Dust, hair and crumbs gather under beds and sofas, where people rarely clean. Households with hard floors want a low robot vacuum cleaner that also mops, works unattended and returns to its dock to charge.

The buyer makes components on its own lines and has its own tool room. It wants long runs, repeated pieces where the function allows, and bought items that are widely sold. It already buys 14.4 V lithium packs and has a dock, which the robot must fit.

The robot works indoors among hair, grit and water. It must stop at stairs and when lifted, feel furniture lightly, and leave no puddle when it stands still. The user empties dust and fills water without tools.

| Target | Value |
|---|---|
| Yearly volume | 150,000 |
| Gap under furniture | 65 mm |
| Rigid body in plan | at most 350 x 350 mm |
| Dry mass | at most 2.5 kg |
| Dust room | at least 0.2 l |
| Water | at least 0.15 l, lasting one charge |
| Wiped width | at least 250 mm |
| Cleaning reach past each side | at least 10 mm |
| Travel speed | at least 0.2 m/s |
| Run time | 1.6 h at a mean 20 W |
| Door sill | 5 mm |
| Dock | two sprung contacts 74 mm apart, 51 mm behind the nose, meeting a surface 5 to 10 mm above the floor; 24 V; infrared beacon |
| Safety | IEC 60335-2-2; IEC 62133-2 for the pack |
| Works cost | at most US$60 |

---

**What the 65 mm gap leaves**

A robot standing on a 5 mm rug under a sofa has 60 mm left, so I aim just below that. The tightest stack is at the blower: 9 ground clearance, 3 floor, 0.4 gap, 17.1 blower, 2 gasket, 15.6 bin, 2.2 bin cover, 5.2 for the lid's ribs (further forward, for the bin's handle) and 2.5 lid. That makes 57 mm, and every other group must fit under it.

**Layout**

The battery lies ahead of the suction slot, the bin in the middle and the blower under the bin's rear. A crescent tank slides in under a deck at the back, so a leak drips out of the belly, below the boards.

| Choice | Taken | Alternative | Why it loses |
|---|---|---|---|
| Pick-up | Plain slot, two side brushes | Powered roller brush | Its chamber needs the battery's place; the pack would move into the bin's. It adds a motor and gearbox to the cost |
| Finding the way | Gyro, bumper, infrared | Laser turret | With about 15 mm of sight above the lid, 57 becomes 72 mm |
| Wheel motor | On the arm's pivot, gears outboard | On the wheel's axis, inboard | A 14 mm gearbox and 31 mm motor would reach x = 45; the bin's side is at 60.5 |
| Water feed | Pulsed pump | Gravity wick | A wick keeps wetting the floor when the robot stands |

**Wheels that hold the ride height**

The slot's lip clears the floor by 1.5 mm, so springs must not set the ride height. Each trailing arm rests against a stop. Its spring, stretched from 26.5 to 45.2 mm, pulls with about 12 N at 20 mm from the pivot. The tyre is 44.7 mm away: 12 x 20 / 44.7 = 5.4 N, or about 6 N with the arm's weight. I estimate the wheel load at 7 N with a dry tank and 9 N with a full one, which keeps the arm on its stop. Off an edge the wheel drops 16 mm, and near the end a switch halts the motors.

- **Need:** the pad bears with an estimated 3.2 N; at a friction of 0.5 it drags with 1.6 N.
- **Drive:** 0.1 N m at 26 mm radius gives 3.8 N per wheel. Grip at 0.6 allows about 4.2 N.
- **Reducer:** 45/11 x 44/12 x 44/12 = 55. At 92 rpm the motor turns at 5,000 rpm and gives about 1 W plus losses; it is a 3 W motor.
- **Teeth:** at the 0.25 N m peak the last mesh carries 0.25 / 0.0132 = 19 N. On 3.3 mm of face at module 0.6, with a form factor of 0.245, that is about 39 MPa in the acetal pinion, which yields near 65.
- **Bearing:** the wheel's 9 N acts 12 mm inboard of the sintered bush's middle. At rated torque the gear's 8 N, 9 mm outboard, tilts it the same way. Over 7 mm of an 8 mm journal, 9 / 56 + 6 x (108 + 72) / (8 x 49) = 2.9 MPa at the edge. At 0.04 m/s that is 0.1 MPa m/s; oil-soaked bronze takes about 1.8.

**Sweeping dirt to a 90 mm slot**

The brushes turn at x = ±97.5 and reach 75 mm. They sweep 17 mm past the sides and inward to x = 23, well inside the slot's half width of 45. Their gearboxes use the wheels' pinion and both compound gears, with a 32-tooth output for 40:1. One set of tools for these three thus serves four trains, a choice made for the cost limit. The 0.02 N m rated torque is 0.27 N at the bristle tips; it takes 0.3 W at 150 rpm from a 0.6 W motor.

Air rises through a short duct and a flap into the bin, then passes mesh, foam and pleats. The 12 W blower draws it down and sends it out at the rear. The blower stands on rubber grommets.

**Wetting and wiping**

Over 96 minutes, 0.15 l allows 1.6 ml a minute, a job for a small pulsed diaphragm pump. A valve closes the tank when it is drawn out. Once primed, the hoses can siphon: a full tank stands 19 mm above the outlets, so a pump must be chosen whose valves hold 0.2 kPa shut. Two outlets drip into a gutter with five holes. The mop plate floats on four posts, 1 mm up and 1.5 mm down. Four springs add 1.9 N to its weight, which leaves the wheels their grip; how well it wipes is to be tested.

The mould shapes the tank's three ledges through openings in the deck, which run on down through the bay's wall. Left open, they would let a splash reach the boards, and a short circuit at the charger could start a fire. Three ledge covers, bedded in silicone sealant, close both deck and wall. The latch catches in a blind pocket of the deck, under a 2 mm roof. How tight the covers stay is to be tested.

**The nose: sills, stairs and furniture**

A swivelling caster carries a 30° skid ahead of its roller. The bumper moves 4 mm; two springs resist with 1.0 N, rising to 2.2 N, plus the switch levers. A switch at each shoulder tells left from right. Three infrared sensors look down. The nose one is 37 mm ahead of the caster's contact, which leaves 0.15 s at 0.25 m/s.

**Power and looms**

20 W for 1.6 h is 32 Wh. Four 18650 cells in series give 14.4 x 2.6 = 37 Wh. The bought pack has a protection board and thermistor, as the safety standards lead me to want. The charger sits on the power board. Looms run in slotted floor ribs beside the bin, with slack at the arm pivots. The water hoses are 2 x 4 silicone.

**Materials and processes**

At 150,000 a year moulds pay for nearly every shaped piece. They ask for draft, even walls and few slides. Walls are 3 mm in the chassis, the wheel covers' sides and the upper housing's skirt, which a foot may load, and 1.8 to 2.5 mm on most other shells, to stay under 2.5 kg.

| Pieces | Material | Process |
|---|---|---|
| Chassis, upper housing, lid, bumper, wheel covers, exhaust duct, mop plate | PC-ABS | Injection moulding |
| Suction panel, nozzle plate, strip, hubs, button, handle, latch cover, ledge covers, shroud, baffles | ABS | Injection moulding |
| Bin, bin cover, filter frame, tank, tank top, sensor windows | PC | Injection moulding; frame, tank top and bumper window welded |
| Gear cases and covers | PA6-GF30 | Injection moulding |
| Gears, caster fork and roller, brush cores, latch | Acetal | Injection moulding |
| Tyres, brush stars; nozzle lip | TPE | Overmoulding; injection moulding |
| Fill plug | Silicone | Pressed |
| Flap, gaskets, filter layers, felt, pad | EPDM, foam, fabric, felt | Die cutting |
| Springs | Spring steel, stainless steel | Coiling |
| Caster stem; charging pads | Steel; plated brass | Cold heading; stamping |
| Boards | FR4 | Etching, soldering |

Motors, blower, pump, pack, switches, bushes, pins, magnets, pleated filter and screws are bought.

**Building and servicing**

Arms, brush drives, caster, bin and tank are built apart. The chassis takes the ledge covers, caster, floor sensors and water fittings, then arms, wheel covers, springs and switches. Brush drives, blower, duct, pump, hoses and boards follow. The upper housing is screwed on from below, and the bumper slides on from the front. Battery, suction panel, lip, nozzle plate and brushes go on last from underneath, so all five can be changed without opening the top. The bin lifts out under the lid, and the tank slides out at the rear.

**Check against the brief**

| Target | Verdict |
|---|---|
| 65 mm gap | Met on a level floor: 57 mm, or 62 on a 5 mm rug; missed astride a narrow sill, as below |
| Plan | Met: 310 x 310 mm; bristles sweep 345 |
| Dry mass | Met: 2.14 kg, plus wires and board components, for which 0.36 kg is left |
| Dust room | Met: just under 0.25 l |
| Water | About 0.16 l by calculation; usable volume and lasting a charge to be tested |
| Wiped width | Met: about 280 mm of pad; even wetting to be tested |
| Side reach | Met: 17 mm |
| Speed | Met: 0.25 m/s |
| Run time | 1.9 h at 20 W by calculation; to be tested |
| Sill | Missed when backing and, if narrow, forwards, as below; a wide one forwards to be tested |
| Dock | Pads on the given centres, 7.5 mm above the floor: met; homing to be tested |
| Stairs, lifting, touch, puddles, hair, grit, safety standards | To be tested; when backing, stairs rest on the controller's limit, as below |
| Emptying and filling without tools | Met: the bin's cover unclips and the tank's plug pulls out by hand |
| Volume | Moulds and dies suit 150,000; line rates to be tested |
| Works cost | Not costed, which must be done before release; shared gears, plain slot and no turret serve it |

Weak spots, all still open:

- Drive force pushes the arms down. At rated torque this adds 3.8 x 29 / 44.7 = 2.5 N per wheel against about 1 N of reserve at the stop with a dry tank, so the body then rises a little, by an estimated 0.8 mm. Stalled wheels may lift it further, which is to be tested. The wheel spring must be softened to at most (7 - 2.5 - 0.6) x 44.7 / 20 = 8.7 N to keep the arms on their stops at rated torque.
- A full tank lightens the caster to an estimated 1.7 N. If its roller then slips, weight must move forward.
- The gutter's holes span only 136 mm; the pad's ends rely on wicking. If they stay dry, the gutter must be lengthened.
- The suction ramp's rear edge stands 4.5 mm up and the mop plate's only 3 mm, with 1 mm of float, so backing over a 5 mm sill catches. Forwards, the tyres are off a narrow sill 15 mm behind the axle; the plate's front edge, 30 mm behind it and as low, then catches too. All three edges must be reshaped to pass it; how, and what suction that costs, is to be tested.
- With the wheels on a narrow 5 mm sill and the caster past it, the rear rises by 5 x 246 / 98 = 13 mm, to about 70 mm. A sill right under low furniture can jam the robot. A lower body would cost dust room or airflow: can the buyer live with this?
- No floor sensor looks behind, so a robot that backed freely could drop off a stair and fall on someone. The controller's program, which isn't in the model yet, must let it back only along the line it has just driven forwards, by 0.3 m at most. The caster's roller measures that line, as it stands still when the wheels slip; its swivelling can shift the count by 2 x 7.5 = 15 mm, so the robot stops 20 mm short of the line's start. On the way back the roller swings out of its sensor's sight, so the wheel motors' encoders count instead; slip then only stops the robot sooner. The side sensors look 55 + 2 = 57 mm ahead of the axle and have not seen the floor at the line's start, so each tyre must return on its own track. With half of its 19 mm on that track it still stands, so over 0.3 m the heading may err by 9.5 / 300, or 1.8°. Whether the gyro holds this is to be tested; if not, the tail needs a floor sensor. Lifting the robot or switching it off wipes the line. Set in its dock by hand, it therefore charges but does not set off; the user stands it in front of the dock instead, and it drives in by itself.
- With every drive at its rated load, 1.7 A empties the pack in 1.5 h; the mean draw is to be measured.
- Treading on the robot is still to be tested.

To the buyer: the model that follows still has all three low edges and the 12 N wheel springs, which must change before release.

design.py (build123d, millimetres) builds the pieces and their assembly, and ends with product, the parts list, where each made piece names the folder of its shop programs. Its other words: bodies: what moves as one, the first standing still; joins: how the copies of a body hold; joints: a tree, each at 0 in the pose drawn; stops: copies that meet at the end of a range; couples: gears, screws, belts and cables; followers: pushed along until they touch; rolls: how it runs on the floor; springs: their two ends; cables: drawn only; order: each copy with the way it comes from, and how far; show: about six seconds of the product at work; along: threaded on before the wire is fixed; limbs: a latch, tab or flap that bends as part of its piece; yearly: how many are made in a year; spec: the ratings, loads, sizes and flows of such a product; drives: what moves each axis. Part 1 of 4:

FILE: design.py
"""Slim vacuuming and mopping robot. The nose points to -y, and +x is the robot's left."""

import functools
import math

from build123d import *


SIDES = (1, -1)  # the robot's left, then its right

# Body
HALF = 155  # half the length and width
HEIGHT = 57
SIDE_R = 240  # the plan's four long arcs
CORNER_R = 115
CORNER_AT = 35  # centre of a corner arc, along x and y
WALL = 3  # of the chassis, the wheel covers and the upper housing's skirt, which may be trodden on
SKIN = 2.5  # of the top, the lid, the bumper and the suction panel
SHELL = 2.2  # wall of the bin and the tank
RIB, WEB = 1.3, 2  # at their tips: behind a face that shows, and in the chassis
THIN = 1.8  # wall of the smaller mouldings
DRAFT = 1
RIB_DRAFT = 0.6
BELLY = 9  # ground clearance
FLOOR = BELLY + WALL
SHELF = 16  # underside of the step that the bumper strip slides on
RIM = 32.5  # seam of chassis and upper housing
DECK = RIM - WALL  # roof of the tank bay
REAR_INSET = 0.6  # the rear body lies this far inside the bumper's line
FRONT_INSET = 11  # wall behind the bumper
FRONT_SHIFT = 1.5  # that wall stands further back at the nose, for the bumper's travel
BELLY_INSET = 20.5
BELLY_BEVEL = 6
BELLY_EDGE = [(170, 15), (133, -4), (131, -10), (129, -38), (118.5, -80), (96, -170)]
NOSE_RAMP = (207, 220, 4)  # radii about the nose arc's centre, and the rise between them
NOSE_RIB_X = 44.5
SHOULDER_RECESS = (72, 97, 1)  # sunk into the shelf behind the strip: from x, to x, and its depth
TOP_ROUND = 5
BAY_Y = 45  # front of the tank bay
TONGUE = (88, 118, 55)  # the chassis inside the tank's crescent: half width, rear, corner radius
LEDGES = [(88, 6.4, 50.5, 61.5, 67), (-88, 6.4, 50.5, 61.5, 67), (0, 30, 114.8, 120.4, 124.4)]  # carry the tank: x, width, and y of front, ramp and toe
LEDGE_TOE = BELLY + 0.6
GATE_PAD = (0, 37)
HOUSING_SCREWS = [(58, -128.5), (143, 19)]
DECK_SCREWS = [(112, 108), (45, 140)]
DECK_TOWER = 2.8
FLOOR_RIB_TOP = 21
COMB_X, COMB_Y, COMB_TOP = (63, 86), (-8, 12, 34), 28  # floor ribs beside the bin, slotted to hold the looms
COMB_SLOTS, COMB_SLOT = (66.5, 69.5, 72.3, 75.2), 1.4
# Webs of the chassis, each from x, y to x, y
WEBS = {HEIGHT - SKIN - 0.3: [(131, 58, 131, 99), (138, 46, 138, 80), (131, 62, 145, 62), (131, 78, 141, 78), (116, 99, 131, 99), (92, 103, 92, 132), (102, 103, 102, 126), (92, 103, 102, 103), (92, 116, 112, 116),
                  (22, 133.5, 22, 152), (34, 133.5, 34, 150), (0, 133.5, 34, 133.5), (0, 144, 34, 144)],
        35: [(71, -60, 108, -60), (71, -69, 112, -69), (84, -69, 84, -60), (98, -69, 98, -60), (22, -95, 41, -95), (20, -115.5, 43, -115.5), (35.5, -108, 35.5, -83)],
        28.5: [*[(x, 33, x, 43.5) for x in (92, 108, 124)], *[(128, y, 145, y) for y in (-26, -16, -4)]],
        25: [(x, -20.5, x, -11.5) for x in (9, 26, 45)],
        27.5: [(0, -11.5, 62, -11.5), (47, 83, 47, 113), (58, 83, 58, 102), (47, 88, 64, 88), (34, 101, 64, 101), (24, 108, 47, 108)]}
ODD_WEBS = {HEIGHT - SKIN - 0.3: [(124, 58, 124, 99), (124, 58, 131, 58)], 27.5: [(47, 49, 47, 75), (58, 49, 58, 75), (30, 61, 58, 61), (36, 75, 58, 75), (-47, 69, -47, 83), (-58, 69, -58, 83), (-64, 75, -36, 75)]}
TOP_RIBS = [(81, -112, -84), (92, -118, -80), (103, -110, -76), (114, -99, -73)]  # x, from y, to y
TOP_CROSS_RIBS = [(81, 124, -84), (76, 118, -95), (76, 108, -106)]  # from x, to x, y

# Screws: ST2.9 and ST2.2 thread-forming, to ISO 7049
BIG = dict(pilot=2.3, clear=3.3, boss=6, head=6.3)
SMALL = dict(pilot=1.75, clear=2.6, boss=4.6, head=5)
WASHER_HEAD = (7, 1.6)  # diameter and height, on an ST2.2 that holds a loose piece on its post

# Bumper
BUMPER_TRAVEL = 4
BUMPER_SWAY, SWAY_ANGLE = 2.5, 30  # it also floats to either side, up a slope that centres it again
BUMPER_END = [(139, -8.5), (155, -2)]
BUMPER_FOOT = SHELF - 0.4
BUMPER_SEAM = 38
BUMPER_FLARE = 1.8
BUMPER_FLANGE = 8
BUMPER_CAP = 15
STRIP_INSETS = (2.2, 16)
STRIP_T = 2.8
STRIP_SCALLOP = 21.5
STRIP_SCREWS = [(53, -143.5), (112.5, -112), (140, -65), (148, -23)]
NOSE_SCREW = (0, -149.5)
STRIP_PIN, STRIP_PIN_D = (141.5, -10.5), 3.6  # floats in a pocket of the chassis
STRIP_NOTCH = (36, 11.6)  # clears a cliff window
BUMPER_SPRING = dict(x=32, z=28.5, front=-148.5, back=-127, d=6, wire=0.4, coils=10, free=25)
BUMP_BEARING, BUMP_RADIUS, BUMP_Z = 28, 97.3, 22  # a switch at each shoulder, about the corner arc's centre
BUMP_PAD = 40  # bearing of the pad that presses it: 1.9 of travel trips both switches, 1.4 of sway only the nearer one
BUMP_PRESS = 3.3  # degrees by which the pad holds the lever in at rest
BUMPER_GATE = (8, -150)
SWITCH_T = 5.8
SWITCH_HINGE = (-5.4, 5.3, SWITCH_T / 2)
SWITCH_LEVER, LEVER_T, LEVER_ANGLE = 21, 0.3, 12.5
SWITCH_SWING = 12.3  # it switches at 7.5 degrees
SWITCH_PIN = (1.95, 1.85, 5)  # a switch sits on two: diameter at root and tip, length
KEEPER_GAP = 0.3

# Caster
CASTER_Y = -103.5
CASTER_WELL = 43
CASTER_ROOF = 28
CASTER_SOCKET = 36
FORK_D = 40
FORK_FACE = 11
TRAIL = 7.5
ROLLER = (18, 13, 23)  # diameter in the middle and at the ends, width
SKID = (25, 4.8, 30)  # ramp ahead of the roller, which lifts it on to a sill: width, height of its heel and slope
ROLL_EYES, ROLL_EYE = [(7.7, CASTER_Y + TRAIL + s * 3.5) for s in SIDES], (5.6, 4.4)  # light wells through which the main board sees the roller's white print go by
STEM = dict(d=4, length=15, head=7, head_h=1.4, knurl=6)  # knurled where the fork is pressed on

# Charging pads and cliff sensors
CONTACT_AT = (37, -104)
CONTACT = (19.5, 21, 0.5)
CONTACT_TAB = (6, 3)  # width, and how far it is folded over
PLINTH = (26, 28, 1)
CLIFFS = [(0, -133, 0), (129, -55, 75), (-129, -55, -75)]  # x, y, angle
CLIFF = (33, 9)
CLIFF_SCREWS = 40
CLIFF_SEAT = 22.5
CLIFF_EAR = 1.1
CLIFF_NOTCH = 18
CLIFF_WALL, CLIFF_PANE = 1.3, 1.5  # of the lens
CLIFF_EYE = 5  # emitter and receiver lie so far from the middle

# Suction mouth and battery
PANEL_X = 70.5
PANEL_Y = (-83, -41, -37, -12.5)  # front, seam, start of the taper, rear
PANEL_REAR_X = 56
PANEL_SEAT = 12.5
PANEL_SCREW = (58, -86.5)
RAMP = [(-59.5, 57.5, 9), (-53, 57.5, 7.2), (-36, 48, 4.5)]  # y, half width, height
SLOT = (45, -33, -23)  # half width, front, rear
LIP_WING = (56, -39)
LIP_T = 1.2
LIP_FOOT = 1.5
NOZZLE_SCREWS = [(-58, -31), (-35.5, -18), (0, -18), (35.5, -18), (58, -31)]
DUCT_TOP = 26
BATTERY_BAY = (69, -81, -42, 32.5)  # half width, front, rear, roof
BATTERY = (135, 37, 19)  # four 18650 cells, two by two, in their sleeve, with the protection board across one end
BATTERY_Z = 12.1  # it lies on the suction panel's ribs, under a cushion
BATTERY_PLUG = (9.8, 17, 5.7)  # JST XH, three ways, mated
BATTERY_PLUG_AT = (-60.5, -61)
BATTERY_PORT = (-79, -44.5)  # opening in the bay's roof, in which the plug lies and through which it is drawn down

# Gear trains. u runs from the motor to the output, w along the motor's shaft.
FINE, COARSE = 0.5, 0.6  # modules
SHIFT = 0.3
BACKLASH = 0.12
PINION_Z, FIRST_Z, SECOND_Z, IDLER_Z, WHEEL_Z, BRUSH_Z = 11, 45, 44, 12, 44, 32
FIRST_U = FINE * (PINION_Z + FIRST_Z) / 2
SECOND_U = FIRST_U + FINE * (IDLER_Z + SECOND_Z) / 2
WHEEL_U = SECOND_U + COARSE * (IDLER_Z + WHEEL_Z) / 2
BRUSH_U = SECOND_U + COARSE * (IDLER_Z + BRUSH_Z) / 2
PINION_W = (2.2, 5.8)
FIRST_W = (2.8, 5.2, 8.4)
SECOND_W = (5.5, 8.2, 12.2)
OUTPUT_W = (8.5, 12.2)
END_PLAY = 0.2
PIN = (2, 12, 1)  # diameter, length, w of its foot
CASE_R = 14.3
CASE_WALL = 1.6
CASE_SPLIT = 8
CASE_T = 14
CASE_BEVEL = 2.5
CASE_SCREW = (-9, 0)
SHAFT_D = 8
JOURNAL_D = SHAFT_D - 0.14
MOTOR_D = 24.4
WHEEL_CAN = dict(length=30.8, boss=6.4, holes=17, screw=3, pitch=0.5)  # face of a 370 can motor: two M3 on 17
BRUSH_CAN = dict(length=12.3, boss=6.2, holes=16, screw=2, pitch=0.4)  # face of a 300 can motor: two M2 on 16
MOTOR_SEAT = 2.2  # under the heads, so that screws 4 long enter the can by less than the 2 it allows

# Drive wheels
TRACK_X = 99
AXLE_Y = 2
TYRE_D, TYRE_W = 52, 19
TREAD_ROWS = 16
TREAD_LINES = (-4.3, 0, 4.3)
GROOVE = (1, 0.7)
RIM_D = 46.8
ARM_X = 109.6  # inner face of the gear arm
ARM_R = 22.5
ARM_TILT = 4
ARM_DROP = 21
PIVOT_Y = AXLE_Y - WHEEL_U * math.cos(math.radians(ARM_TILT))
PIVOT_Z = TYRE_D / 2 + WHEEL_U * math.sin(math.radians(ARM_TILT))
COLLAR_D, STUB_D = 27.2, 7  # the arm's two journals
ARM_SCREWS = [CASE_SCREW, *[(WHEEL_U + 17.5 * math.cos(math.radians(a)), 17.5 * math.sin(math.radians(a))) for a in (65, -65)]]
HORN_EYE, FINGER = (-6.3, 19.5), (-13.3, 17.6)
HORN = [(-13, 5), (-3.5, 13), (-4.9, 16.2), (HORN_EYE[0], 16.2), HORN_EYE, (-8.5, 22), (-14, 20.6), (-15.8, 17.5)]
HORN_T = 3
BUSH_W = -3
AXLE_W = (BUSH_W - END_PLAY, -11.1)  # shoulder and end of the wheel gear's shaft
AXLE_FLATS = 6
AXLE_SCREW = 16  # it runs on through the shoulder and into the bush, as the axle's steel core
WELL_X = (87.5, 108, 126)
WELL_Y = (-39.5, -28, 31.5)
CRADLES = [(ARM_X - 0.3 - WALL, ARM_X - 0.3, COLLAR_D), (ARM_X + CASE_T + 0.3, ARM_X + CASE_T + 0.3 + WALL, STUB_D)]
HOOD_TOP, HOOD_NOSE = 54.3, (-51.5, 45.8)  # wheel cover
HOOD_WINDOW = (20.6, 16)  # over the tyre's crown; the upper housing covers it
HOOD_SCREWS = [(81, 26), (81, -20), (132.5, 8)]
SPRING_X = ARM_X + CASE_SPLIT - HORN_T / 2
HOOD_HOOK = (-2.5, 51.4)  # where the spring's rear hook lies, behind a peg
WHEEL_SPRING = dict(d=6.2, wire=0.7, coils=22, free=26.5)  # 12.5 N; a dropped tyre bears with 6 N, which is under its least load at ride height
DROP_SWITCH = (97.5, -39.55, HOOD_NOSE[1] + 0.8)  # trips 2.5 degrees before the arm's stop
FINGER_X = 109

# Side brushes
BRUSH_AT = (97.5, -88.5)
BRUSH_TURN = (67, 107)  # of the left and the right brush's first arm
DISH = (63, 33)
HUB_D, HUB_RING = 26, 31
HUB_Z = (5.2, 7.5, 9.8, 14.5)  # underside, arms' middle, arms' top, top
ARM_REACH, TUFT_REACH = 27, 75
TUFT_ROOT = (2.8, 15)
ARM_KNEE, ARM_RAKE = 13.5, 10  # from this radius the arms point down, so that free bristles would end 4 under the floor
BRUSH_BOX_Z = 34  # motor face
BRUSH_BOX_TURN = 28
BRUSH_EARS = [(29, 18), (29, -18)]
DRIVE_SQUARE = 5.4
BRUSH_PIVOT = 3.1  # post that steadies the brush gear
BEAD_Z = 13.1
CORE_FLANGE = (21, 6.2)  # diameter and underside; the star is moulded round and through it
STAR_TOP = 8.8

# Air path
BIN_X, BIN_Y = 60.5, (-38.5, -9, 40, 104.5)  # half width; front, both ends of the deep part, rear
BIN_Z = (28, 13, 31.5, 47.1)  # undersides of the front, the deep part and the rear; rim
BIN_R = 8
BIN_CLIP = (54, 18, 1.8)  # y, width, thickness
BIN_CATCH = dict(y=21, width=6, x=63, t=1.5, nose=1.4, slope=40)  # two reach 1.1 under the well's foot and let go at about 20 N; the gaskets lift with 4
FILTER = (72, 31.7)  # width and height; it hangs upright from the cover and faces the dirt
FILTER_FRONT, FILTER_WALL = 22, 1.2
FILTER_W = (1.5, 1.8, 3.8, 9.8, 11.8)  # behind the frame's front: mesh, foam, pleats, seal, and the seal's seat
FILTER_SEAL = (3, 3)  # width and free thickness
FILTER_PEG = (25, 4, 3, 1.2)  # two place the frame in the cover: x, width, depth, height
CLEAN_ROOM = [(24, 50, 6), (17.5, 96, 14)]  # from the filter to the outlet; 0.25 litres are left for dirt
HANDLE = dict(y=25, z=51.9, x=42, reach=45, r=2.4)
FLAP_T, FLAP_Y, FLAP_LIFT = 0.5, (-35.8, -33, -19.5), 65  # front, root and free edge: it opens toward the dirt well
BIN_MAGNET = (-30, -31.5)
FAN_AT, FAN_D, FAN_Z = (0, 79), 66, (12.4, 29.5)
FAN_INLET = 30
FAN_EARS, FAN_SEAT = [(37, 92), (-37, 92)], 21
FAN_NOZZLE = (-41, 46.5, 66)  # x of its mouth, and its sides
GROMMET = (10, 7, 1.2)  # diameter, waist and flange of the blower's rubber mounts
FAN_EAR = 2
FAN_CLAMP = FAN_SEAT + FAN_EAR + GROMMET[2] - 0.3  # top of their posts
GASKET_T = 3  # soft polyurethane foam, squeezed to 2, at which it presses with 3 kPa
EXHAUST = [(-66.8, FAN_NOZZLE[1]), (-66.8, 105.5), (-63.5, 108.8), (-53, 108.8), (-53, 160), (-79.6, 160), (-79.6, 119.3), (-89.3, 119.3), (-89.3, 76), (-83.5, 70), (-83.5, FAN_NOZZLE[1])]
EXHAUST_TOP, EXHAUST_WALL = 48.8, 1.5
EXHAUST_SCREWS = [(-77.5, 52.5), (-58.8, 115)]
VENT_X = (58, 66, 74, 82, 90)  # the exhaust duct ends behind three on the right; the others air the boards
VENT = (6, 14.5)

# Lid, button and main switch
LID_X, LID_FRONT = 79.6, -49.6
LID_SEAT = HEIGHT - SKIN
HINGE_Y, HINGE_Z = 124, 53.2
HINGE_R = HEIGHT - HINGE_Z
HINGE_POST_X = 81.7
HINGE_PLAY = 0.2
KNUCKLE = 8
LID_SWING = 98
LID_TAIL = (14, 10.5, 52)  # depth under the hinge, lean and half width of the flange that stops the open lid
TAIL_GUSSETS = [(7, RIB), (21, RIB), (35, RIB), (44, RIB), (LID_TAIL[2] - 0.5, 4), (58, RIB), (65, RIB)]  # x and width
LID_RIBS = dict(x=(12, 36, 50, 60), y=(-34, -25, 33, 50, 67, 84, 100), depth=4.5)  # they keep clear of the bin's handle
LID_MAGNET = (72.4, -20, 52.5)
MAGNET_GAP = 0.3
WELL_FOOT = 35.5
BUTTON_Y, BUTTON_D, BUTTON_GUIDE = -72, 16, 50
BUTTON_FLANGE = (48, BUTTON_GUIDE - 0.5)  # it lies on its switch, and is free to rise to the guide
ROCKER_AT = (-72.3, 0, 50.6)
ROCKER_PANEL = 1.6  # a shelf of the right wheel cover, so that no wire leads to the upper housing
ROCKER_SHELF = (-66.2, 11)  # its free edge and half width

# Boards
BOARD_T, CLIFF_BOARD_T = 1.6, 1
BOARD_Z = 39.5
MAIN_BOARD = [(46, -117, 3), (46, -92, 2), (56, -92, 3), (56, -44, 3)]
MAIN_SCREWS = [(35.5, -110), (42, -49)]
FRONT_BOARD = (34, -136, -119)
FRONT_SCREW = (29, -123.5)
EYES_X, EMITTER_X = (-17, 0, 17), 8.5  # infrared receivers and emitters
SHROUD = dict(back=-126.2, top=50.8, wall=1.2, inset=7.8)  # its front stays clear of the window at the end of the bumper's travel
SHROUD_SLITS = [(-2.2, 2.2), (7, 10), (15.5, 28)]  # from x, to x: the middle receiver, an emitter, an outer receiver
POWER_AT, POWER_BOARD = (-109, 72, 37.5), (38, 46)
POWER_SCREWS = [(-14, -19), (14, 19)]
PLUG_H = dict(ZH=5.6, PH=8, XH=9.8)  # JST sockets with their plugs in, from above
WHEEL_SOCKET, DROP_SOCKET, CLIFF_SOCKET, BRUSH_SOCKET, BUMP_SOCKET = (51, -63), (51, -75.5), (51, -84.5), (41, -100), (26, -112.5)  # one each side
FAN_SOCKET, PUMP_SOCKET, LINK_SOCKET, NOSE_SOCKET, EYE_SOCKET = (43, -61), (43, -72), (-43, -64), (-11, -112.5), (6, -112.5)
FRONT_SOCKET = (6, -122.5)
POWER_SOCKETS = dict(link=(14.5, -5), dock=(14.5, 9.5), battery=(6.5, -18.5), switch=(-5, -18.5))

# Water path and mop
TANK_GAP = 0.8
TANK_TOP = DECK - 0.4
TANK_RIM = TANK_TOP - SHELL
TANK_STEP = (4, FLOOR + 0.3)  # rebate that slides on the ledges
TANK_MOUTH = (53, 3)  # ahead of this y it rises by so much, to find them
VALVE_AT = (134, 15.2)  # x and z
VALVE_SEAT = (7, 3.5)  # diameter and length
RISER = (8.6, 7)  # the closed room behind the valve, which draws from the tank's floor
RISER_PORT = (1.8, 12.7)  # diameter and z
PROBE = (4, 7, 1.2)  # shank, flange, and the flange's thickness
FILL_AT, FILL_D = (114, 84), 13
TANK_MAGNET = (-109, 72)
LATCH_Y, LATCH_T, LATCH_TRAVEL = 136.2, 3.4, 2.5
LATCH_LEDGE = 18
LATCH_KEY = dict(x=10, step=145.6, end=153.6, z=14)  # the key steps down, which leaves a fingertip 13 under the deck
LATCH_SPRING = dict(y=142.6, d=5, wire=0.5, coils=5, free=11.5)  # 3 to 6 N
LATCH_SCREW = (15, 141.8)
LATCH_COVER = (25, 137.9, 146)
TANK_RIB = (47, 133.5, 140, 27)  # a slanted rib beside the latch: x, y, angle and length
TANK_GATE = (0, 129.5)  # a peg under the sprue, which passes the mop plate
PLATE_Y = (32, 45.3, 137.6)  # tongue's front, front, rear
PLATE_SCREWS = [(112, 62), (66, 126)]  # the plate floats on four posts, which hang in dry wells of the tank
PLATE_RISE, PLATE_DROP = 1, 1.5
PLATE_POST = 5.8  # z of a post's end
PLATE_WELL = (12, 16)  # diameter and roof
PLATE_CUP = (7.8, 1.4)  # bore and wall of the cup that takes a screw's head
MOP_SPRING = dict(d=6.4, wire=0.4, coils=6, free=10)  # four press with 1.9 N, and with the plate's weight the pad bears with 3.2 N
PAD_T = 3
PLATE_T, TONGUE_T = 3, 2.4
PAD_Y = (29.5, 42, 50.5, 136)  # hem's front and seam, front, rear
PAD_TONGUE, PAD_INSET = 86, 3.2
BINDING = 3.6
HOOK_TAPE = (80, 92, 20, 50)  # x, y and sizes
DRIP_AT = (45, 43)
DRIP_HOLES = (-68, -34, 0, 34, 68)
DRIP_NOSE = 0.8  # the outlets stand so far under the belly
TUBE_Z = 17
HOSE = (4, 2, 12)  # silicone tube 2 x 4: outside, bore and bend radius
BARB = (2.3, 1.3)  # outside and bore
PUMP_AT = (105, 54, 42)
PUMP_EARS, PUMP_SEAT = [(-12, 18), (12, 18)], 38.5


def pair(*points):
    """Each point and its mirror image across the middle."""
    return [(s * p[0], *p[1:]) for p in points for s in SIDES]


def all_round(half):
    """The corners of a symmetric outline from those of its +x half."""
    return [*half, *[(-p[0], *p[1:]) for p in half[::-1]]]


def plan(*corners):
    """An outline through corners (x, y) or (x, y, radius)."""
    with BuildSketch() as sketch:
        Polygon(*[c[:2] for c in corners], align=None)
        for x, y, *radius in corners:
            if radius and radius[0] > 0:
                fillet(sketch.vertices().sort_by_distance((x, y, 0))[0], radius[0])
    return sketch.sketch


def oblong(x0, x1, y0, y1, radius=0):
    """A rectangle between limits."""
    return plan((x0, y0, radius), (x1, y0, radius), (x1, y1, radius), (x0, y1, radius))


def patch(at, size, radius=0):
    """A rectangle about its middle."""
    return oblong(at[0] - size[0] / 2, at[0] + size[0] / 2, at[1] - size[1] / 2, at[1] + size[1] / 2, radius)


def disc(d):
    with BuildSketch() as sketch:
        Circle(d / 2)
    return sketch.sketch


def inward(sketch, amount):
    """An outline moved inward, or outward if the amount is negative."""
    with BuildSketch() as moved:
        add(sketch)
        if amount:
            offset(amount=-amount, kind=Kind.INTERSECTION)
    return moved.sketch


@functools.cache
def outline(inset=0, shift=0):
    """The robot's rounded square of eight tangent arcs."""
    angle = math.atan2(CORNER_AT, CORNER_AT + SIDE_R - HALF)
    meet = Vector((SIDE_R - inset) * math.cos(angle) + HALF - SIDE_R, (SIDE_R - inset) * math.sin(angle))
    corner = CORNER_AT + (CORNER_R - inset) / math.sqrt(2)
    points = [Vector(meet.X, -meet.Y), Vector(HALF - inset, 0), meet, Vector(corner, corner), Vector(meet.Y, meet.X)]
    with BuildSketch() as sketch:
        with BuildLine():
            for turn in range(0, 360, 90):
                turned = [p.rotate(Axis.Z, turn) + Vector(0, shift) for p in points]
                ThreePointArc(*turned[:3])
                ThreePointArc(*turned[2:])
        make_face()
    return sketch.sketch


def drafted(sketch, z0, z1, angle=DRAFT):
    """A sketch extruded from z0 to z1, narrowing on the way by the draft angle."""
    way = (0, 0, 1 if z1 > z0 else -1)
    with BuildPart() as prism:
        extrude(Pos(0, 0, z0) * sketch, abs(z1 - z0), dir=way)
        if angle:
            draft([f for f in prism.faces() if abs(f.normal_at().Z) < 0.5], Plane((0, 0, z0), z_dir=way), angle)
    return prism.part


def rounded(sketch, z0, z1, radius, bevel=False, angle=DRAFT):
    """A drafted extrusion whose far edge is rounded or bevelled."""
    with BuildPart() as prism:
        add(drafted(sketch, z0, z1, angle))
        (chamfer if bevel else fillet)(prism.faces().sort_by(Axis.Z)[-1 if z1 > z0 else 0].edges(), radius)
    return prism.part


def cones(points, d0, d1, z0, z1):
    """An upright cone or cylinder at each point, d0 across at z0 and d1 at z1."""
    shape = Solid.make_cylinder if d0 == d1 else Solid.make_cone
    radii = [d0 / 2] if d0 == d1 else [d0 / 2, d1 / 2]
    return [shape(*radii, abs(z1 - z0), Plane((p[0], p[1], z0), z_dir=(0, 0, z1 - z0))) for p in points]


def taper(z0, z1, angle=RIB_DRAFT):
    return 2 * abs(z1 - z0) * math.tan(math.radians(angle))


def posts(points, d, z0, z1):
    """Drafted bosses that stand on z0 and are d across at their tip, z1."""
    return cones(points, d + taper(z0, z1), d, z0, z1)


def cored(points, d, z0, z1):
    """Drafted holes that are d across at their mouth, z0."""
    return cones(points, d, d - taper(z0, z1, 0.5), z0, z1)


def bores(points, d, z0, z1):
    return cones(points, d, d, z0, z1)


def rod(d, start, end):
    way = Vector(end) - Vector(start)
    return Solid.make_cylinder(d / 2, way.length, Plane(start, z_dir=way))


def across(sketch, x0, x1):
    """A side view, drawn in y and z, extruded from x0 to x1."""
    with BuildPart() as prism:
        extrude(Plane.YZ.offset(x0) * sketch, x1 - x0, dir=(1, 0, 0))
    return prism.part


def turned(*corners):
    """A half section, drawn in radius and z, revolved about z."""
    with BuildPart() as solid:
        revolve(Plane.XZ * plan(*corners), Axis.Z)
    return solid.part


def flipped(solid, about=Plane.YZ):
    return solid.mirror(about)


def twins(*solids):
    """Each solid and its mirror image across the middle."""
    return [*solids, *map(flipped, solids)]


def teeth(count, module, pinion):
    """Involute spur teeth, 20 degrees. A pinion has a tooth on +x, a wheel a gap on -x."""
    pressure, pitch_r, shift = math.radians(20), module * count / 2, SHIFT if pinion else -SHIFT
    base, tip, root = pitch_r * math.cos(pressure), pitch_r + module * (0.95 + shift), pitch_r - module * (1.25 - shift)
    involute = lambda a: math.tan(a) - a
    thick = (math.pi / 2 + 2 * shift * math.tan(pressure)) / count - (0 if pinion else BACKLASH / 2 / pitch_r)
    half = lambda r: thick + involute(pressure) - involute(math.acos(min(base / r, 1)))
    polar = lambda r, a: Vector(r * math.cos(a), r * math.sin(a))
    step, flank, edges = 2 * math.pi / count, (root, (root + 2 * tip) / 3, tip), []
    for k in range(count):
        middle = k * step + (0 if pinion else math.pi + step / 2)
        up, down = ([polar(r, middle + side * half(r)) for r in flank] for side in (-1, 1))
        edges += [Edge.make_three_point_arc(*up), Edge.make_line(up[2], down[2]), Edge.make_three_point_arc(*down[::-1]),
                  Edge.make_line(down[0], polar(root, middle + step - half(root)))]
    return Face(Wire(edges))


def arm_place(side):
    """A wheel arm's frame: the origin on its motor's face, x toward the axle, z outboard."""
    tilt = math.radians(ARM_TILT)
    return Plane((side * ARM_X, PIVOT_Y, PIVOT_Z), (0, math.cos(tilt), -math.sin(tilt)), (side, 0, 0)).location


def box_place(side):
    """A brush gearbox's frame: the origin on its motor's face, x toward the brush, z down."""
    way = Vector(side * math.cos(math.radians(BRUSH_BOX_TURN)), math.sin(math.radians(BRUSH_BOX_TURN)))
    return Plane(Vector(side * BRUSH_AT[0], BRUSH_AT[1], BRUSH_BOX_Z) - way * BRUSH_U, way, (0, 0, -1)).location


def standing(x, y, angle):
    return Location((x, y, 0), (0, 0, angle))


def spot(place, *point):
    """Where a point of a placed piece lies in the robot."""
    return tuple((place * Pos(*point)).position)


def swung(point, drop):
    """Place along y and height of a point (u, v) of the wheel arm when the arm has dropped."""
    angle = math.radians(ARM_TILT + drop)
    return PIVOT_Y + point[0] * math.cos(angle) + point[1] * math.sin(angle), PIVOT_Z - point[0] * math.sin(angle) + point[1] * math.cos(angle)


BRUSH_BOSSES = [spot(box_place(s), *ear, 0)[:2] for s in SIDES for ear in BRUSH_EARS]
CLIFF_BOSSES = [spot(standing(*c), s * CLIFF_SCREWS / 2, 0, 0)[:2] for c in CLIFFS for s in SIDES]
POWER_BOSSES = [(POWER_AT[0] + x, POWER_AT[1] + y) for x, y in POWER_SCREWS]
PUMP_BOSSES = [(PUMP_AT[0] + x, PUMP_AT[1] + y) for x, y in PUMP_EARS]
BUMPER_BOSSES = [NOSE_SCREW, *pair(*STRIP_SCREWS)]
SWITCH_PITCH = 6.5  # holes of a 13 x 6 microswitch
BUMP_SWITCH = (CORNER_AT + BUMP_RADIUS * math.sin(math.radians(BUMP_BEARING)), -CORNER_AT - BUMP_RADIUS * math.cos(math.radians(BUMP_BEARING)), BUMP_Z)
SHOULDER = standing(*BUMP_SWITCH[:2], BUMP_BEARING)  # the left bump switch's frame, with -y outward


def switch_pins(x, y, turn=0):
    return [spot(standing(x, y, turn), s * SWITCH_PITCH / 2, 0, 0)[:2] for s in SIDES]


def switch_mount(at, foot, turn=0):
    """Two posts that rise from foot and carry a microswitch on their pins."""
    (x, y, z), (root, tip, length) = at, SWITCH_PIN
    return [*posts(switch_pins(x, y, turn), 3.6, foot, z), *cones(switch_pins(x, y, turn), root, tip, z, z + length)]


# Chassis


def behind_gap(w=0):
    """The plan behind the slanted gaps at the bumper's ends."""
    return inward(plan(*all_round([(170, 170), *BELLY_EDGE[:2]])), w)


def belly(w):
    """The underside between belly and shelf: bevelled at the sides, ramped at the nose."""
    rise, top = SHELF - BELLY, SHELF + w
    bevel, slant = math.degrees(math.atan2(BELLY_BEVEL, rise)), 0.46 * w
    inner, outer, lift = NOSE_RAMP
    with BuildPart() as solid:
        add(drafted(inward(plan(*all_round([(170, 170), *BELLY_EDGE])), slant), top, BELLY + w, bevel))
        add(drafted(outline(REAR_INSET + slant), top, BELLY + w, bevel), mode=Mode.INTERSECT)
        add(Pos(0, SIDE_R - HALF) * turned((inner, BELLY + w), (3 * outer - 2 * inner, BELLY + 3 * lift + w), (3 * outer - 2 * inner, 0), (inner, 0)), mode=Mode.SUBTRACT)
        add(drafted(oblong(-170, 170, -170, -72) - outline(BELLY_INSET + w), 0, top + 1, 0), mode=Mode.SUBTRACT)
    return solid.part


def chassis_tub(w, top):
    """The chassis's outside (w = 0), or the room in it."""
    lean = RIB_DRAFT if w == 0 else -RIB_DRAFT
    with BuildPart() as solid:
        add(drafted(outline(REAR_INSET + w) & behind_gap(w), SHELF + w, top, lean))
        add(drafted(outline(FRONT_INSET + w, FRONT_SHIFT), SHELF + w, top, lean))
        add(belly(w))
        if w:
            add(drafted(outline(REAR_INSET + w) & behind_gap(w), BELLY, top, 0) + drafted(outline(FRONT_INSET + w, FRONT_SHIFT), BELLY, top, 0) + drafted(outline(-5), SHELF + w, top, 0), mode=Mode.INTERSECT)
    return solid.part


def tongue(grow):
    x, y, radius = TONGUE
    return plan((x + grow, 0), (x + grow, y + grow, radius + grow), (-x - grow, y + grow, radius + grow), (-x - grow, 0))


def tank_bay(w, gap=0):
    x, y, radius = TONGUE
    side = w + gap
    half = [(175, 175), (175, BAY_Y - side), (x - side, BAY_Y - side, 2 + side), (x - side, y - side, radius - side)]
    return drafted(plan(*all_round(half)), BELLY - 1, DECK + w)


def dishes(w):
    """The shallow dishes round both brushes."""
    rise, lift = SHELF - BELLY, 1.1 * w
    slope = (DISH[0] - DISH[1]) / rise
    return cones(pair(BRUSH_AT), DISH[0] + slope * (1 + lift), DISH[1] + slope * (lift - w), BELLY - 1, SHELF + w)


def mouth_plan(grow):
    """Suction panel and nozzle plate together."""
    front, _, turn, rear = PANEL_Y
    with BuildSketch() as sketch:
        add(plan(*all_round([(PANEL_X + grow, front - grow, 1 + grow), (PANEL_X + grow, turn + grow / 4), (PANEL_REAR_X + grow / 2, rear + grow)])))
        for x, y in pair(PANEL_SCREW):
            add(plan((x - 4 - grow, front), (x - 4 - grow, y - 4 - grow, 3.9 + grow), (x + 4 + grow, y - 4 - grow, 3.9 + grow), (x + 4 + grow, front)))
    return sketch.sketch


def hollows(w):
    """What is sunk into the underside (w = 0), or the humps that this makes inside."""
    x, front, rear, roof = BATTERY_BAY
    return [tank_bay(w), *dishes(w),
            drafted(oblong(-CLIFF_NOTCH - w, CLIFF_NOTCH + w, -141, CASTER_Y - 8), BELLY - 1, SHELF + w),
            drafted(mouth_plan(0.3 + w), BELLY - 1, PANEL_SEAT + w),
            drafted(oblong(-x - w, x + w, front - w, rear + w, 2 + w), BELLY + 1, roof + min(w, SKIN)),
            *cones([(0, CASTER_Y)], CASTER_WELL + 2 * w, CASTER_WELL + 2 * w - 0.7, BELLY - 1, CASTER_ROOF + w)]


def wheel_opening():
    (inner, step, outer), (nose, front, rear) = WELL_X, WELL_Y
    return plan((inner, rear, 2.5), (inner, front - 0.5, 2.5), (step, front - 0.5, 2), (step, nose, 1.5), (outer, nose, 2), (outer, rear, 2.5))


def arm_relief():
    """The floor is thinned where the left arm swings down."""
    nose = WELL_Y[0]
    return across(plan((nose + 1, FLOOR - 1.4), (nose - 6.5, FLOOR + 2.2), (nose - 6.6, SHELF + 4), (nose + 1, SHELF + 4)), CRADLES[0][1] + 0.15, CRADLES[1][0] - 0.15)


def cradle(x0, x1, d, way):
    """Half a bearing for the wheel arm, open upward (way = 1) or downward."""
    r = d / 2 + 0.15
    mouth = plan((PIVOT_Y - r, PIVOT_Z), (PIVOT_Y + r, PIVOT_Z), (PIVOT_Y + r + 0.2, PIVOT_Z + 4 * way), (PIVOT_Y - r - 0.2, PIVOT_Z + 4 * way))
    return rod(2 * r, (x0, PIVOT_Y, PIVOT_Z), (x1, PIVOT_Y, PIVOT_Z)) + across(mouth, x0, x1)


def wheel_well():
    """The walls round the left wheel, with the lower halves of the arm's bearings."""
    (inner, _, outer), (nose, front, rear) = WELL_X, WELL_Y
    (a0, a1, _), (b0, b1, _) = CRADLES
    ahead, lean = PIVOT_Y - CASE_R - 1, taper(BELLY, PIVOT_Z) / 2
    outside = plan((inner - WALL, rear + WALL, 4), (inner - WALL, front - 2, 4), (a0, front - 2), (a0, ahead - WALL), (b0 - 3, ahead - WALL), (b0 - 3, ahead + 1), (b0 - 1, ahead + 1), (b0 - 1, PIVOT_Y - 7),
                   (b1, PIVOT_Y - 7), (b1, nose + 3), (outer + WALL, nose + 5), (outer + WALL, rear + WALL, 4))
    inside = plan((inner, rear, 2.5), (inner, front, 2.5), (a1, front), (a1, ahead), (b0, ahead), (b0, nose + 4), (outer, nose + 6), (outer, rear, 2.5))
    with BuildPart() as wall:
        add(drafted(outside, BELLY, PIVOT_Z, RIB_DRAFT))
        add(drafted(inward(inside, lean), BELLY, PIVOT_Z, -RIB_DRAFT), mode=Mode.SUBTRACT)
        add([cradle(a0 - 6, a1 + 0.5, COLLAR_D, 1), cradle(b0 - 1, b1 + 1, STUB_D, 1)], mode=Mode.SUBTRACT)
    return wall.part


SPRING_FLARE = 2  # the bumper springs' channels widen toward the nose, for the sway


def spring_channel():
    """Cheeks, bed and seat of the left bumper spring, in the chassis."""
    x, z, back, r = BUMPER_SPRING["x"], BUMPER_SPRING["z"], BUMPER_SPRING["back"], BUMPER_SPRING["d"] / 2 + 0.2
    half = [(r + 1.5, back + 1.6), (r + SPRING_FLARE + 1.5, -141), (r + SPRING_FLARE, -141), (r, back)]
    cheeks = Pos(x, 0) * plan(*all_round(half))
    return [drafted(cheeks, RIM, BELLY, -0.5), drafted(oblong(x - 0.8, x + 0.8, -141, back + 0.5), z - r, BELLY, -0.5)]


def float_pocket():
    """All that the strip's left pin sweeps: a kite, into whose point the springs push it."""
    slope = BUMPER_SWAY * math.tan(math.radians(SWAY_ANGLE))
    with BuildSketch() as sketch:
        add(Pos(*STRIP_PIN) * plan((0, 0), (BUMPER_SWAY, slope), (0, BUMPER_TRAVEL), (-BUMPER_SWAY, slope)))
        offset(amount=STRIP_PIN_D / 2)
    return sketch.sketch


def rib_x(x0, x1, y, tip, foot):
    return drafted(oblong(x0, x1, y - RIB / 2, y + RIB / 2), tip, foot, -0.5)


def rib_y(x, y0, y1, tip, foot):
    return drafted(oblong(x - RIB / 2, x + RIB / 2, y0, y1), tip, foot, -0.5)


def webs(lines):
    """Upright walls, listed by the height of their tips."""
    return [drafted(oblong(x0 - WEB / 2, x1 + WEB / 2, y0 - WEB / 2, y1 + WEB / 2) & outline(REAR_INSET + WALL + 2.2), tip, BELLY, -0.5) for tip, group in lines.items() for x0, y0, x1, y1 in group]


def comb(y):
    """A floor rib whose slots grip the looms, clear of all that the upper housing brings down."""
    with BuildPart() as rib:
        add([rib_x(*COMB_X, y, FLOOR_RIB_TOP, BELLY), rib_x(COMB_X[0], COMB_SLOTS[-1] + 2.4, y, COMB_TOP, FLOOR_RIB_TOP - 1)])
        add([drafted(patch((x, y), (COMB_SLOT, 4)), FLOOR_RIB_TOP, RIM, -0.5) for x in COMB_SLOTS], mode=Mode.SUBTRACT)
    return rib.part


def chassis_fittings():
    """Ducts, walls, ribs and bosses that stand on the chassis's floor."""
    half, front, rear = SLOT
    stiffeners = [drafted(oblong(-BIN_X - 1, BIN_X + 1, y - 0.8, y + 0.8), FLOOR - 1, BIN_Z[1], 0) for y in (BIN_Y[1] + 8, BIN_Y[2] - 8)]
    stiffeners += [*twins(*map(comb, COMB_Y), *webs(WEBS)), *webs(ODD_WEBS)]
    stiffeners += [drafted(Pos(*FAN_AT) * (disc(FAN_D + 3 + 2 * WEB) - disc(FAN_D + 3)) & oblong(*limits), FAN_Z[1] - 2, BELLY, -0.5) for limits in ((10, 40, 47, 76), (-40, -20, 68, 83), (18, 28, 100, 120), (-28, -18, 100, 120))]
    mount = FAN_SEAT - GROMMET[2]
    return [drafted(oblong(-half - 3.4, half + 3.4, front - 3.4, rear + 3.4, 4), BELLY, DUCT_TOP), *stiffeners,
            *twins(wheel_well(), *spring_channel(), drafted(oblong(BIN_X + 0.4, BIN_X + 2.6, BATTERY_BAY[2] + 1, BIN_Y[2] - 2), BELLY, BIN_Z[0], RIB_DRAFT),
                   drafted(patch((HINGE_POST_X, HINGE_Y), (3.2, 8)), RIM - 1, HINGE_Z + 0.8, RIB_DRAFT), *switch_mount(BUMP_SWITCH, BELLY, BUMP_BEARING)),
            *posts([(0, CASTER_Y)], 8.4, CASTER_ROOF, CASTER_SOCKET),
            drafted(oblong(-9, 9, 133.5, 144), RIM - 1, RIM + WEB),  # roof of the latch's pocket, between two webs
            drafted(patch((ROLL_EYES[0][0], CASTER_Y + TRAIL), (ROLL_EYE[0] + 2.6, ROLL_EYES[0][1] - ROLL_EYES[1][1] + ROLL_EYE[1] + 2.6)), CASTER_ROOF + 1, BOARD_Z - 0.2, 0.5),
            *posts(pair(*HOUSING_SCREWS), 9.4, BELLY, RIM), *posts(pair(*DECK_SCREWS), 9.4, RIM - 1, RIM + DECK_TOWER),
            *posts(pair(*HOOD_SCREWS), BIG["boss"], BELLY, PIVOT_Z), *twins(*[drafted(patch((x + math.copysign(2.8, TRACK_X - x), y), (2.6, 4.8)), PIVOT_Z, BELLY, -0.5) for x, y in HOOD_SCREWS]),
            *posts(BRUSH_BOSSES, BIG["boss"], BELLY, BRUSH_BOX_Z - CASE_SPLIT - THIN),
            *posts(FAN_EARS, SMALL["boss"], BELLY, FAN_CLAMP), *[rib_x(x - 4.6, x + 4.6, y, mount, BELLY) for x, y in FAN_EARS], *[rib_y(x, y - 4.6, y + 4.6, mount, BELLY) for x, y in FAN_EARS],
            *posts(EXHAUST_SCREWS[:1], SMALL["boss"], BELLY, EXHAUST_TOP - EXHAUST_WALL), *posts(EXHAUST_SCREWS[1:], SMALL["boss"], RIM - 1, EXHAUST_TOP - EXHAUST_WALL),
            *posts(pair(PANEL_SCREW), BIG["boss"] + 1, BELLY, 22), *posts(NOZZLE_SCREWS, SMALL["boss"], BELLY, 19.5),
            *posts(CLIFF_BOSSES, SMALL["boss"], BELLY, CLIFF_SEAT), *posts(pair(MAIN_SCREWS[0], FRONT_SCREW), SMALL["boss"], BELLY, BOARD_Z),
            *posts(pair(MAIN_SCREWS[1]), SMALL["boss"], RIM, BOARD_Z), *posts([(0, BUTTON_Y)], 3, RIM, BOARD_Z),
            *posts(POWER_BOSSES, SMALL["boss"], RIM - 1, POWER_AT[2]), *posts(PUMP_BOSSES, SMALL["boss"], RIM - 1, PUMP_SEAT),
            *posts(pair(DRIP_AT), 6.4, BELLY, TUBE_Z - 3)]


def ledges():
    """Their ramps lift a tank that comes in low."""
    return [across(plan((front, BELLY), (toe, BELLY), (toe, LEDGE_TOE), (ramp, FLOOR), (front, FLOOR)), x - width / 2, x + width / 2) for x, width, front, ramp, toe in LEDGES]


def ledge_windows(foot=FLOOR):
    """Openings over the tank's ledges, through which the mould reaches them."""
    grow = 0.5 - taper(foot, FLOOR, 3) / 2
    return [drafted(oblong(x - width / 2 - grow, x + width / 2 + grow, front - grow, toe + grow), foot, RIM + 1, -3) for x, width, front, _, toe in LEDGES]


def contact_slots():
    return [patch((x + s * (CONTACT[0] / 2 + 0.8), y), (1.6, CONTACT_TAB[0] + 0.4)) for x, y in pair(CONTACT_AT) for s in SIDES]


def probe_hole(reach=2):
    """The water probe's hole in the wall of the tank bay, with a seat for its flange."""
    (x, z), (shank, flange, t) = VALVE_AT, PROBE
    return rod(shank, (x, BAY_Y - WALL - 0.2, z), (x, BAY_Y, z)) + rod(flange + 0.2, (x, BAY_Y - t, z), (x, BAY_Y + reach, z))


def cliff_openings():
    return [standing(*c) * patch((0, 0), (CLIFF[0] + 0.5, CLIFF[1] + 0.5), 2.2) for c in CLIFFS]


@functools.cache
def make_chassis():
    half, front, rear = SLOT
    pin_x, pin_y = STRIP_PIN
    spring_r = BUMPER_SPRING["d"] / 2 + 0.2
    with BuildPart() as room:
        add(chassis_tub(WALL, RIM + 1))
        add(drafted(outline(-5), RIM, HEIGHT + 1, 0))
        add(hollows(WALL), mode=Mode.SUBTRACT)
        add(chassis_fittings(), mode=Mode.SUBTRACT)
    with BuildPart() as chassis:
        add(chassis_tub(0, HEIGHT))
        add(room.part, mode=Mode.SUBTRACT)
        add(hollows(0), mode=Mode.SUBTRACT)
        add([*[drafted(patch(p, PLINTH[:2], 4), BELLY, BELLY + rise, lean) for p in pair(CONTACT_AT) for rise, lean in ((1.5, 0), (-PLINTH[2], 30))], *posts([GATE_PAD], 7, BELLY + 0.5, BELLY - PLINTH[2]),
             *[Pos(*p) * turned((HUB_D / 2 + 1.2, SHELF + 1), (HUB_RING / 2, SHELF + 1), (HUB_RING / 2, SHELF - 2.6), (HUB_D / 2 + 1.2, SHELF - 2.6)) for p in pair(BRUSH_AT)],
             *twins(drafted(patch((NOSE_RIB_X, -127.6), (1.6, 4)), 14, BELLY + 1.4, 3),
                    drafted(patch((pin_x, pin_y + BUMPER_TRAVEL / 2), (11.8, 11.4), 3), SHELF, SHELF + 4.3)), *ledges()])
        # Openings
        add([*twins(drafted(wheel_opening(), 0, BELLY + 6, 0), arm_relief()), drafted(oblong(-half, half, front, rear, 1), BELLY, DUCT_TOP + 1, -DRAFT), *ledge_windows(),
             *[drafted(standing(*c) * patch((0, 0), (CLIFF_SCREWS + 6.6, CLIFF[1] + 0.6), 4.2), CLIFF_SEAT, RIM + 1, -0.5) for c in CLIFFS[1:]],
             *[drafted(patch(p, ROLL_EYE), BOARD_Z, CASTER_ROOF - 1, 0.5) for p in ROLL_EYES],
             *[drafted(s, BELLY, RIM, 0) for s in cliff_openings()], *[drafted(s, 0, FLOOR + 1, 0) for s in contact_slots()],
             drafted(oblong(*[BATTERY_PLUG_AT[0] + s * (BATTERY_PLUG[0] / 2 + 0.5) for s in SIDES], *BATTERY_PORT, 2), RIM - 2, BOARD_Z, 0),
             drafted(oblong(-6.5, 6.5, LATCH_Y - 0.6, LATCH_Y + LATCH_T + 0.2), DECK - 1, RIM),
             *bores(pair(BRUSH_AT), 12.4, BELLY, SHELF + 4), *bores([(0, CASTER_Y)], STEM["d"] + 0.15, BELLY, HEIGHT), *bores(pair(DRIP_AT), 3, 0, TUBE_Z),
             probe_hole(),
             *twins(drafted(float_pocket(), SHELF - 1, SHELF + 2.7, 0),
                    drafted((outline(STRIP_INSETS[1]) - outline(BELLY_INSET - 0.2)) & oblong(*SHOULDER_RECESS[:2], -HALF, 0), SHELF - 1, SHELF + SHOULDER_RECESS[2], 0),
                    drafted(patch((BUMPER_SPRING["x"], -140), (2 * spring_r + SPRING_FLARE + 1, 6)), BUMPER_SPRING["z"] - spring_r, RIM + 1, -0.5),
                    drafted(SHOULDER * oblong(-6.8, 12.5, -9, 0.5), BUMP_Z, RIM + 1, -DRAFT),
                    across(oblong(HINGE_Y - 1.1, HINGE_Y + 1.1, HINGE_Z - PIN[0] / 2 - HINGE_PLAY, HEIGHT), HINGE_POST_X - 2, HINGE_POST_X + 2))], mode=Mode.SUBTRACT)
        # Screw holes
        add([*cones(pair(*HOUSING_SCREWS), BIG["head"] + 0.4, BIG["head"], BELLY - 1, DECK), *bores(pair(*DECK_SCREWS), BIG["head"], DECK - 1, DECK + DECK_TOWER),
             *bores(pair(*HOUSING_SCREWS, *DECK_SCREWS), BIG["clear"], DECK - 2, RIM + DECK_TOWER + 1),
             *cored(pair(*HOOD_SCREWS[:2]), BIG["pilot"], PIVOT_Z, FLOOR), *cored(pair(HOOD_SCREWS[2]), BIG["pilot"], PIVOT_Z, FLOOR + 1),
             *cored(BRUSH_BOSSES, BIG["pilot"], BRUSH_BOX_Z - CASE_SPLIT - THIN, SHELF + 1.4),
             *cored(FAN_EARS, SMALL["pilot"], FAN_CLAMP, FLOOR + 1), *cored(EXHAUST_SCREWS, SMALL["pilot"], EXHAUST_TOP - EXHAUST_WALL, RIM + 2),
             *cored(pair(PANEL_SCREW), BIG["pilot"], PANEL_SEAT, 23), *cored(NOZZLE_SCREWS, SMALL["pilot"], PANEL_SEAT, 18.2),
             *cored(CLIFF_BOSSES, SMALL["pilot"], CLIFF_SEAT, SHELF + 1.6), *cored(pair(MAIN_SCREWS[0], FRONT_SCREW), SMALL["pilot"], BOARD_Z, BOARD_Z - 16),
             *cored(pair(MAIN_SCREWS[1]), SMALL["pilot"], BOARD_Z, BATTERY_BAY[3] + 1.4), *cored(POWER_BOSSES, SMALL["pilot"], POWER_AT[2], RIM - 0.4),
             *cored(PUMP_BOSSES, SMALL["pilot"], PUMP_SEAT, RIM)], mode=Mode.SUBTRACT)
        add(twins(*switch_mount(BUMP_SWITCH, BUMP_Z - 1, BUMP_BEARING)[2:]))
    return chassis.part


def window_cover(length, reach):
    """Closes the opening over a ledge, bedded in sealant: a stepped plate in the deck and a leaf in the bay's wall. x points from that wall into the bay."""
    half, foot, step = length / 2, FLOOR + 0.1, RIM - 1.2
    with BuildPart() as cover:
        extrude(Plane.XZ * plan((-2.4, RIM), (-2.2, foot), (-0.8, foot), (-0.6, step), (reach + 3, step), (reach + 3, RIM)), half + 3, both=True)
        add(drafted(oblong(-9, reach + 0.4, -half - 0.4, half + 0.4), FLOOR, RIM, -3), mode=Mode.INTERSECT)
        add(drafted(oblong(-2.4, reach + 2.4, -half - 2.4, half + 2.4), RIM, RIM + 1.2))  # laps the deck
    return cover.part


@functools.cache
def make_ledge_cover():
    _, width, front, _, toe = LEDGES[0]
    return window_cover(toe - front, width / 2)


@functools.cache
def make_rear_ledge_cover():
    _, width, _, _, toe = LEDGES[-1]
    return window_cover(width, toe - TONGUE[1])


# Upper housing, lid and button


def housing_skin(w):
    """The upper housing's outside (w = 0), or the room in it."""
    foot, lean, roof = RIM - (w > 0), taper(SHELF, RIM) / 2, min(w, SKIN)
    with BuildPart() as solid:
        add(rounded(outline(REAR_INSET + lean + w), foot, HEIGHT - roof, TOP_ROUND - w))
        add(drafted(behind_gap(lean + w), foot, HEIGHT), mode=Mode.INTERSECT)
        add(drafted(outline(FRONT_INSET + lean + w, FRONT_SHIFT), foot, LID_SEAT - 0.4 - roof))
        add(drafted(outline(BUMPER_CAP + BUMPER_SWAY + 0.5 + w, BUMPER_TRAVEL - BUMPER_SWAY + 0.3), HEIGHT - 8, HEIGHT - roof))
    return solid.part


def lid_plan(grow, rear):
    x = LID_X + grow
    return plan((x, rear), (-x, rear), (-x, LID_FRONT - grow, 22 + grow), (x, LID_FRONT - grow, 22 + grow))


HINGE_SLOT = (HINGE_Y - HINGE_R - 1, HINGE_Y + HINGE_R + 0.9)

TAIL_TIP = (HINGE_R - SKIN + LID_TAIL[0] * math.tan(math.radians(LID_TAIL[1])), -LID_TAIL[0])  # y and z from the hinge
TAIL_STOP = HINGE_Z + Vector(0, *TAIL_TIP).rotate(Axis.X, -LID_SWING).Z


def lid_recess(w):
    """The lid's bed, and the deeper notch in which a fingertip gets under its edge."""
    top = HEIGHT + (0.1 if w == 0 else -1)
    return [drafted(lid_plan(0.4 + w, HINGE_SLOT[1] + w), LID_SEAT - w, top, 0),
            drafted(oblong(-16 - w, 16 + w, LID_FRONT - 8 - w, LID_FRONT + 7.5 + w, 5 + w), LID_SEAT - 2.5 - w, top, -DRAFT)]


def bin_well(w):
    return oblong(-BIN_X - 2.8 - w, BIN_X + 2.8 + w, BIN_Y[0] - 0.8 - w, BIN_Y[3] + 0.8 + w, BIN_R + w)


def skirt_notches():
    """Exhaust vents at the rear, and the infrared port at the nose."""
    vents = [drafted(oblong(x - VENT[0] / 2, x + VENT[0] / 2, HINGE_Y + 7 - (x - VENT_X[0]) / 6, 230), RIM - 1, RIM + VENT[1], 3) for x in VENT_X]
    return [*twins(*vents), drafted(oblong(-33, 33, -230, -135), RIM - 1, SHROUD["top"] + 0.5, 3)]


@functools.cache
def make_upper_housing():
    cup = LID_MAGNET[2] - MAGNET_GAP
    tip = BRUSH_BOX_Z + 3
    with BuildPart() as room:
        add(housing_skin(WALL))
        add(twins(*[rib_y(*rib, tip, HEIGHT) for rib in TOP_RIBS], *[rib_x(*rib, tip, HEIGHT) for rib in TOP_CROSS_RIBS]), mode=Mode.SUBTRACT)
    with BuildPart() as housing:
        add(housing_skin(0))
        add(room.part, mode=Mode.SUBTRACT)
        add([*lid_recess(SKIN), drafted(bin_well(SKIN), WELL_FOOT, LID_SEAT - 1, -DRAFT),
             drafted(oblong(-LID_TAIL[2], LID_TAIL[2], BIN_Y[3] + 2, BIN_Y[3] + 7), TAIL_STOP, LID_SEAT - 1, 0),  # the open lid's stop
             *posts([LID_MAGNET], 14, LID_SEAT - 1, cup - 2), *posts([LID_MAGNET], 9, cup - 1, cup - 4.6),
             *posts([(0, BUTTON_Y)], BUTTON_D + 3.6, HEIGHT - 1, BUTTON_GUIDE),
             *posts(pair(HOUSING_SCREWS[0]), BIG["boss"], LID_SEAT - 1, RIM), *posts(pair(HOUSING_SCREWS[1]), BIG["boss"], HEIGHT - 1, RIM),
             *posts(pair(*DECK_SCREWS), BIG["boss"], HEIGHT - 1, RIM + DECK_TOWER), *twins(drafted(standing(*HOUSING_SCREWS[0], 15) * oblong(-2.4, 2.4, -4.8, 0), RIM, LID_SEAT - 1, -RIB_DRAFT)),
             *posts(pair(spot(SHOULDER, 0, 0.7, 0)), 3, LID_SEAT - 1, BUMP_Z + SWITCH_T + KEEPER_GAP),  # these keep the microswitches on their pins
             *posts(pair((DROP_SWITCH[0], DROP_SWITCH[1] - 2)), 3, HEIGHT - 1, DROP_SWITCH[2] + SWITCH_T + KEEPER_GAP)])
        add([*lid_recess(0), *bores([LID_MAGNET], 10.4, cup, HEIGHT), *bores([LID_MAGNET], 6.1, cup - 3, HEIGHT), drafted(bin_well(0), WELL_FOOT - 1, HEIGHT, -DRAFT), drafted(patch(ROCKER_AT, (11.7, 18), 1), ROCKER_AT[2], HEIGHT, -DRAFT),
             drafted(oblong(-LID_X - 0.4, LID_X + 0.4, *HINGE_SLOT), HINGE_Z - 5, HEIGHT, 0), drafted(oblong(-LID_X - 4, LID_X + 4, HINGE_Y - 4.4, HINGE_Y + 4.3), HINGE_Z - 5, HINGE_Z + PIN[0] / 2 + HINGE_PLAY, 0),
             *cored([(0, BUTTON_Y)], BUTTON_D + 0.6, BUTTON_GUIDE - 1, HEIGHT + 1), *skirt_notches(),
             *cored(pair(*HOUSING_SCREWS), BIG["pilot"], RIM, RIM + 20), *cored(pair(*DECK_SCREWS), BIG["pilot"], RIM + DECK_TOWER, LID_SEAT - 0.6)], mode=Mode.SUBTRACT)
    return housing.part


def tail_width():
    return drafted(oblong(-LID_TAIL[2], LID_TAIL[2], 0, HINGE_Y + 12), HINGE_Z, HINGE_Z + TAIL_TIP[1], 3)


@functools.cache
def make_lid():
    roll = Pos(HINGE_Y, HINGE_Z) * Circle(HINGE_R)
    lip = (roll - Pos(HINGE_Y, HINGE_Z) * Circle(HINGE_R - SKIN)) & oblong(HINGE_Y, HINGE_Y + 9, HINGE_Z, HEIGHT + 1)
    knuckle = roll + plan((HINGE_Y - HINGE_R, HINGE_Z), (HINGE_Y, HINGE_Z), (HINGE_Y, LID_SEAT + 1), (HINGE_Y - HINGE_R - 0.3, LID_SEAT + 1))
    reach, depth = TAIL_TIP
    with BuildPart() as tail:
        add(across(Pos(HINGE_Y, HINGE_Z) * plan((HINGE_R - SKIN, 0), (HINGE_R, 0), (reach + SKIN - 0.3, depth), (reach, depth)), -HALF, HALF))
        add(tail_width(), mode=Mode.INTERSECT)
    xs, ys, tip = LID_RIBS["x"], LID_RIBS["y"], LID_SEAT - LID_RIBS["depth"]
    with BuildPart() as lid:
        add(drafted(lid_plan(0, HINGE_Y), LID_SEAT, HEIGHT, 0))
        add([*[rib_x(-xs[-1], xs[-1], y, tip, HEIGHT - 1) for y in ys], *twins(*[rib_y(x, ys[0] if x > HANDLE["x"] else ys[2], ys[-1], tip, HEIGHT - 1) for x in xs])])
        add(twins(*[across(knuckle, x - width, x + width) & drafted(patch((x, HINGE_Y), (width, 12)), HINGE_Z - HINGE_R, HEIGHT, -0.5) for x, width in TAIL_GUSSETS]))
        add([across(lip, -LID_X, LID_X), tail.part, *twins(across(knuckle, LID_X - KNUCKLE, LID_X)), *posts([LID_MAGNET], 9, LID_SEAT + 1, LID_MAGNET[2])])
        add([*twins(rod(PIN[0] - 0.02, (LID_X - KNUCKLE, HINGE_Y, HINGE_Z), (LID_X + 1, HINGE_Y, HINGE_Z))), *bores([LID_MAGNET], 6.1, RIM, LID_MAGNET[2] + 3)], mode=Mode.SUBTRACT)
    return lid.part


BUTTON_FOOT = BOARD_Z + BOARD_T + 5  # top of a 6 x 6 x 5 tactile switch


@functools.cache
def make_button():
    r, (flange, shoulder) = BUTTON_D / 2, BUTTON_FLANGE
    with BuildPart() as button:
        with BuildSketch(Plane.XZ):
            add(plan((0, BUTTON_FOOT), (1.5, BUTTON_FOOT), (1.65, HEIGHT - 1.8), (r - 1.7, HEIGHT - 1.8), (r - 1.5, flange), (r + 2, flange), (r + 2, shoulder),
                     (r + 0.05, shoulder), (r - 0.05, HEIGHT, 0.8), (0, HEIGHT)))
        revolve(axis=Axis.Z)
    return button.part


# Bumper


def ahead_of_gap():
    (x0, y0), (x1, y1) = BUMPER_END
    return plan(*all_round([(2 * x0 - x1, 2 * y0 - y1), (2 * x1 - x0, 2 * y1 - y0), (2 * x1 - x0, -175)]))
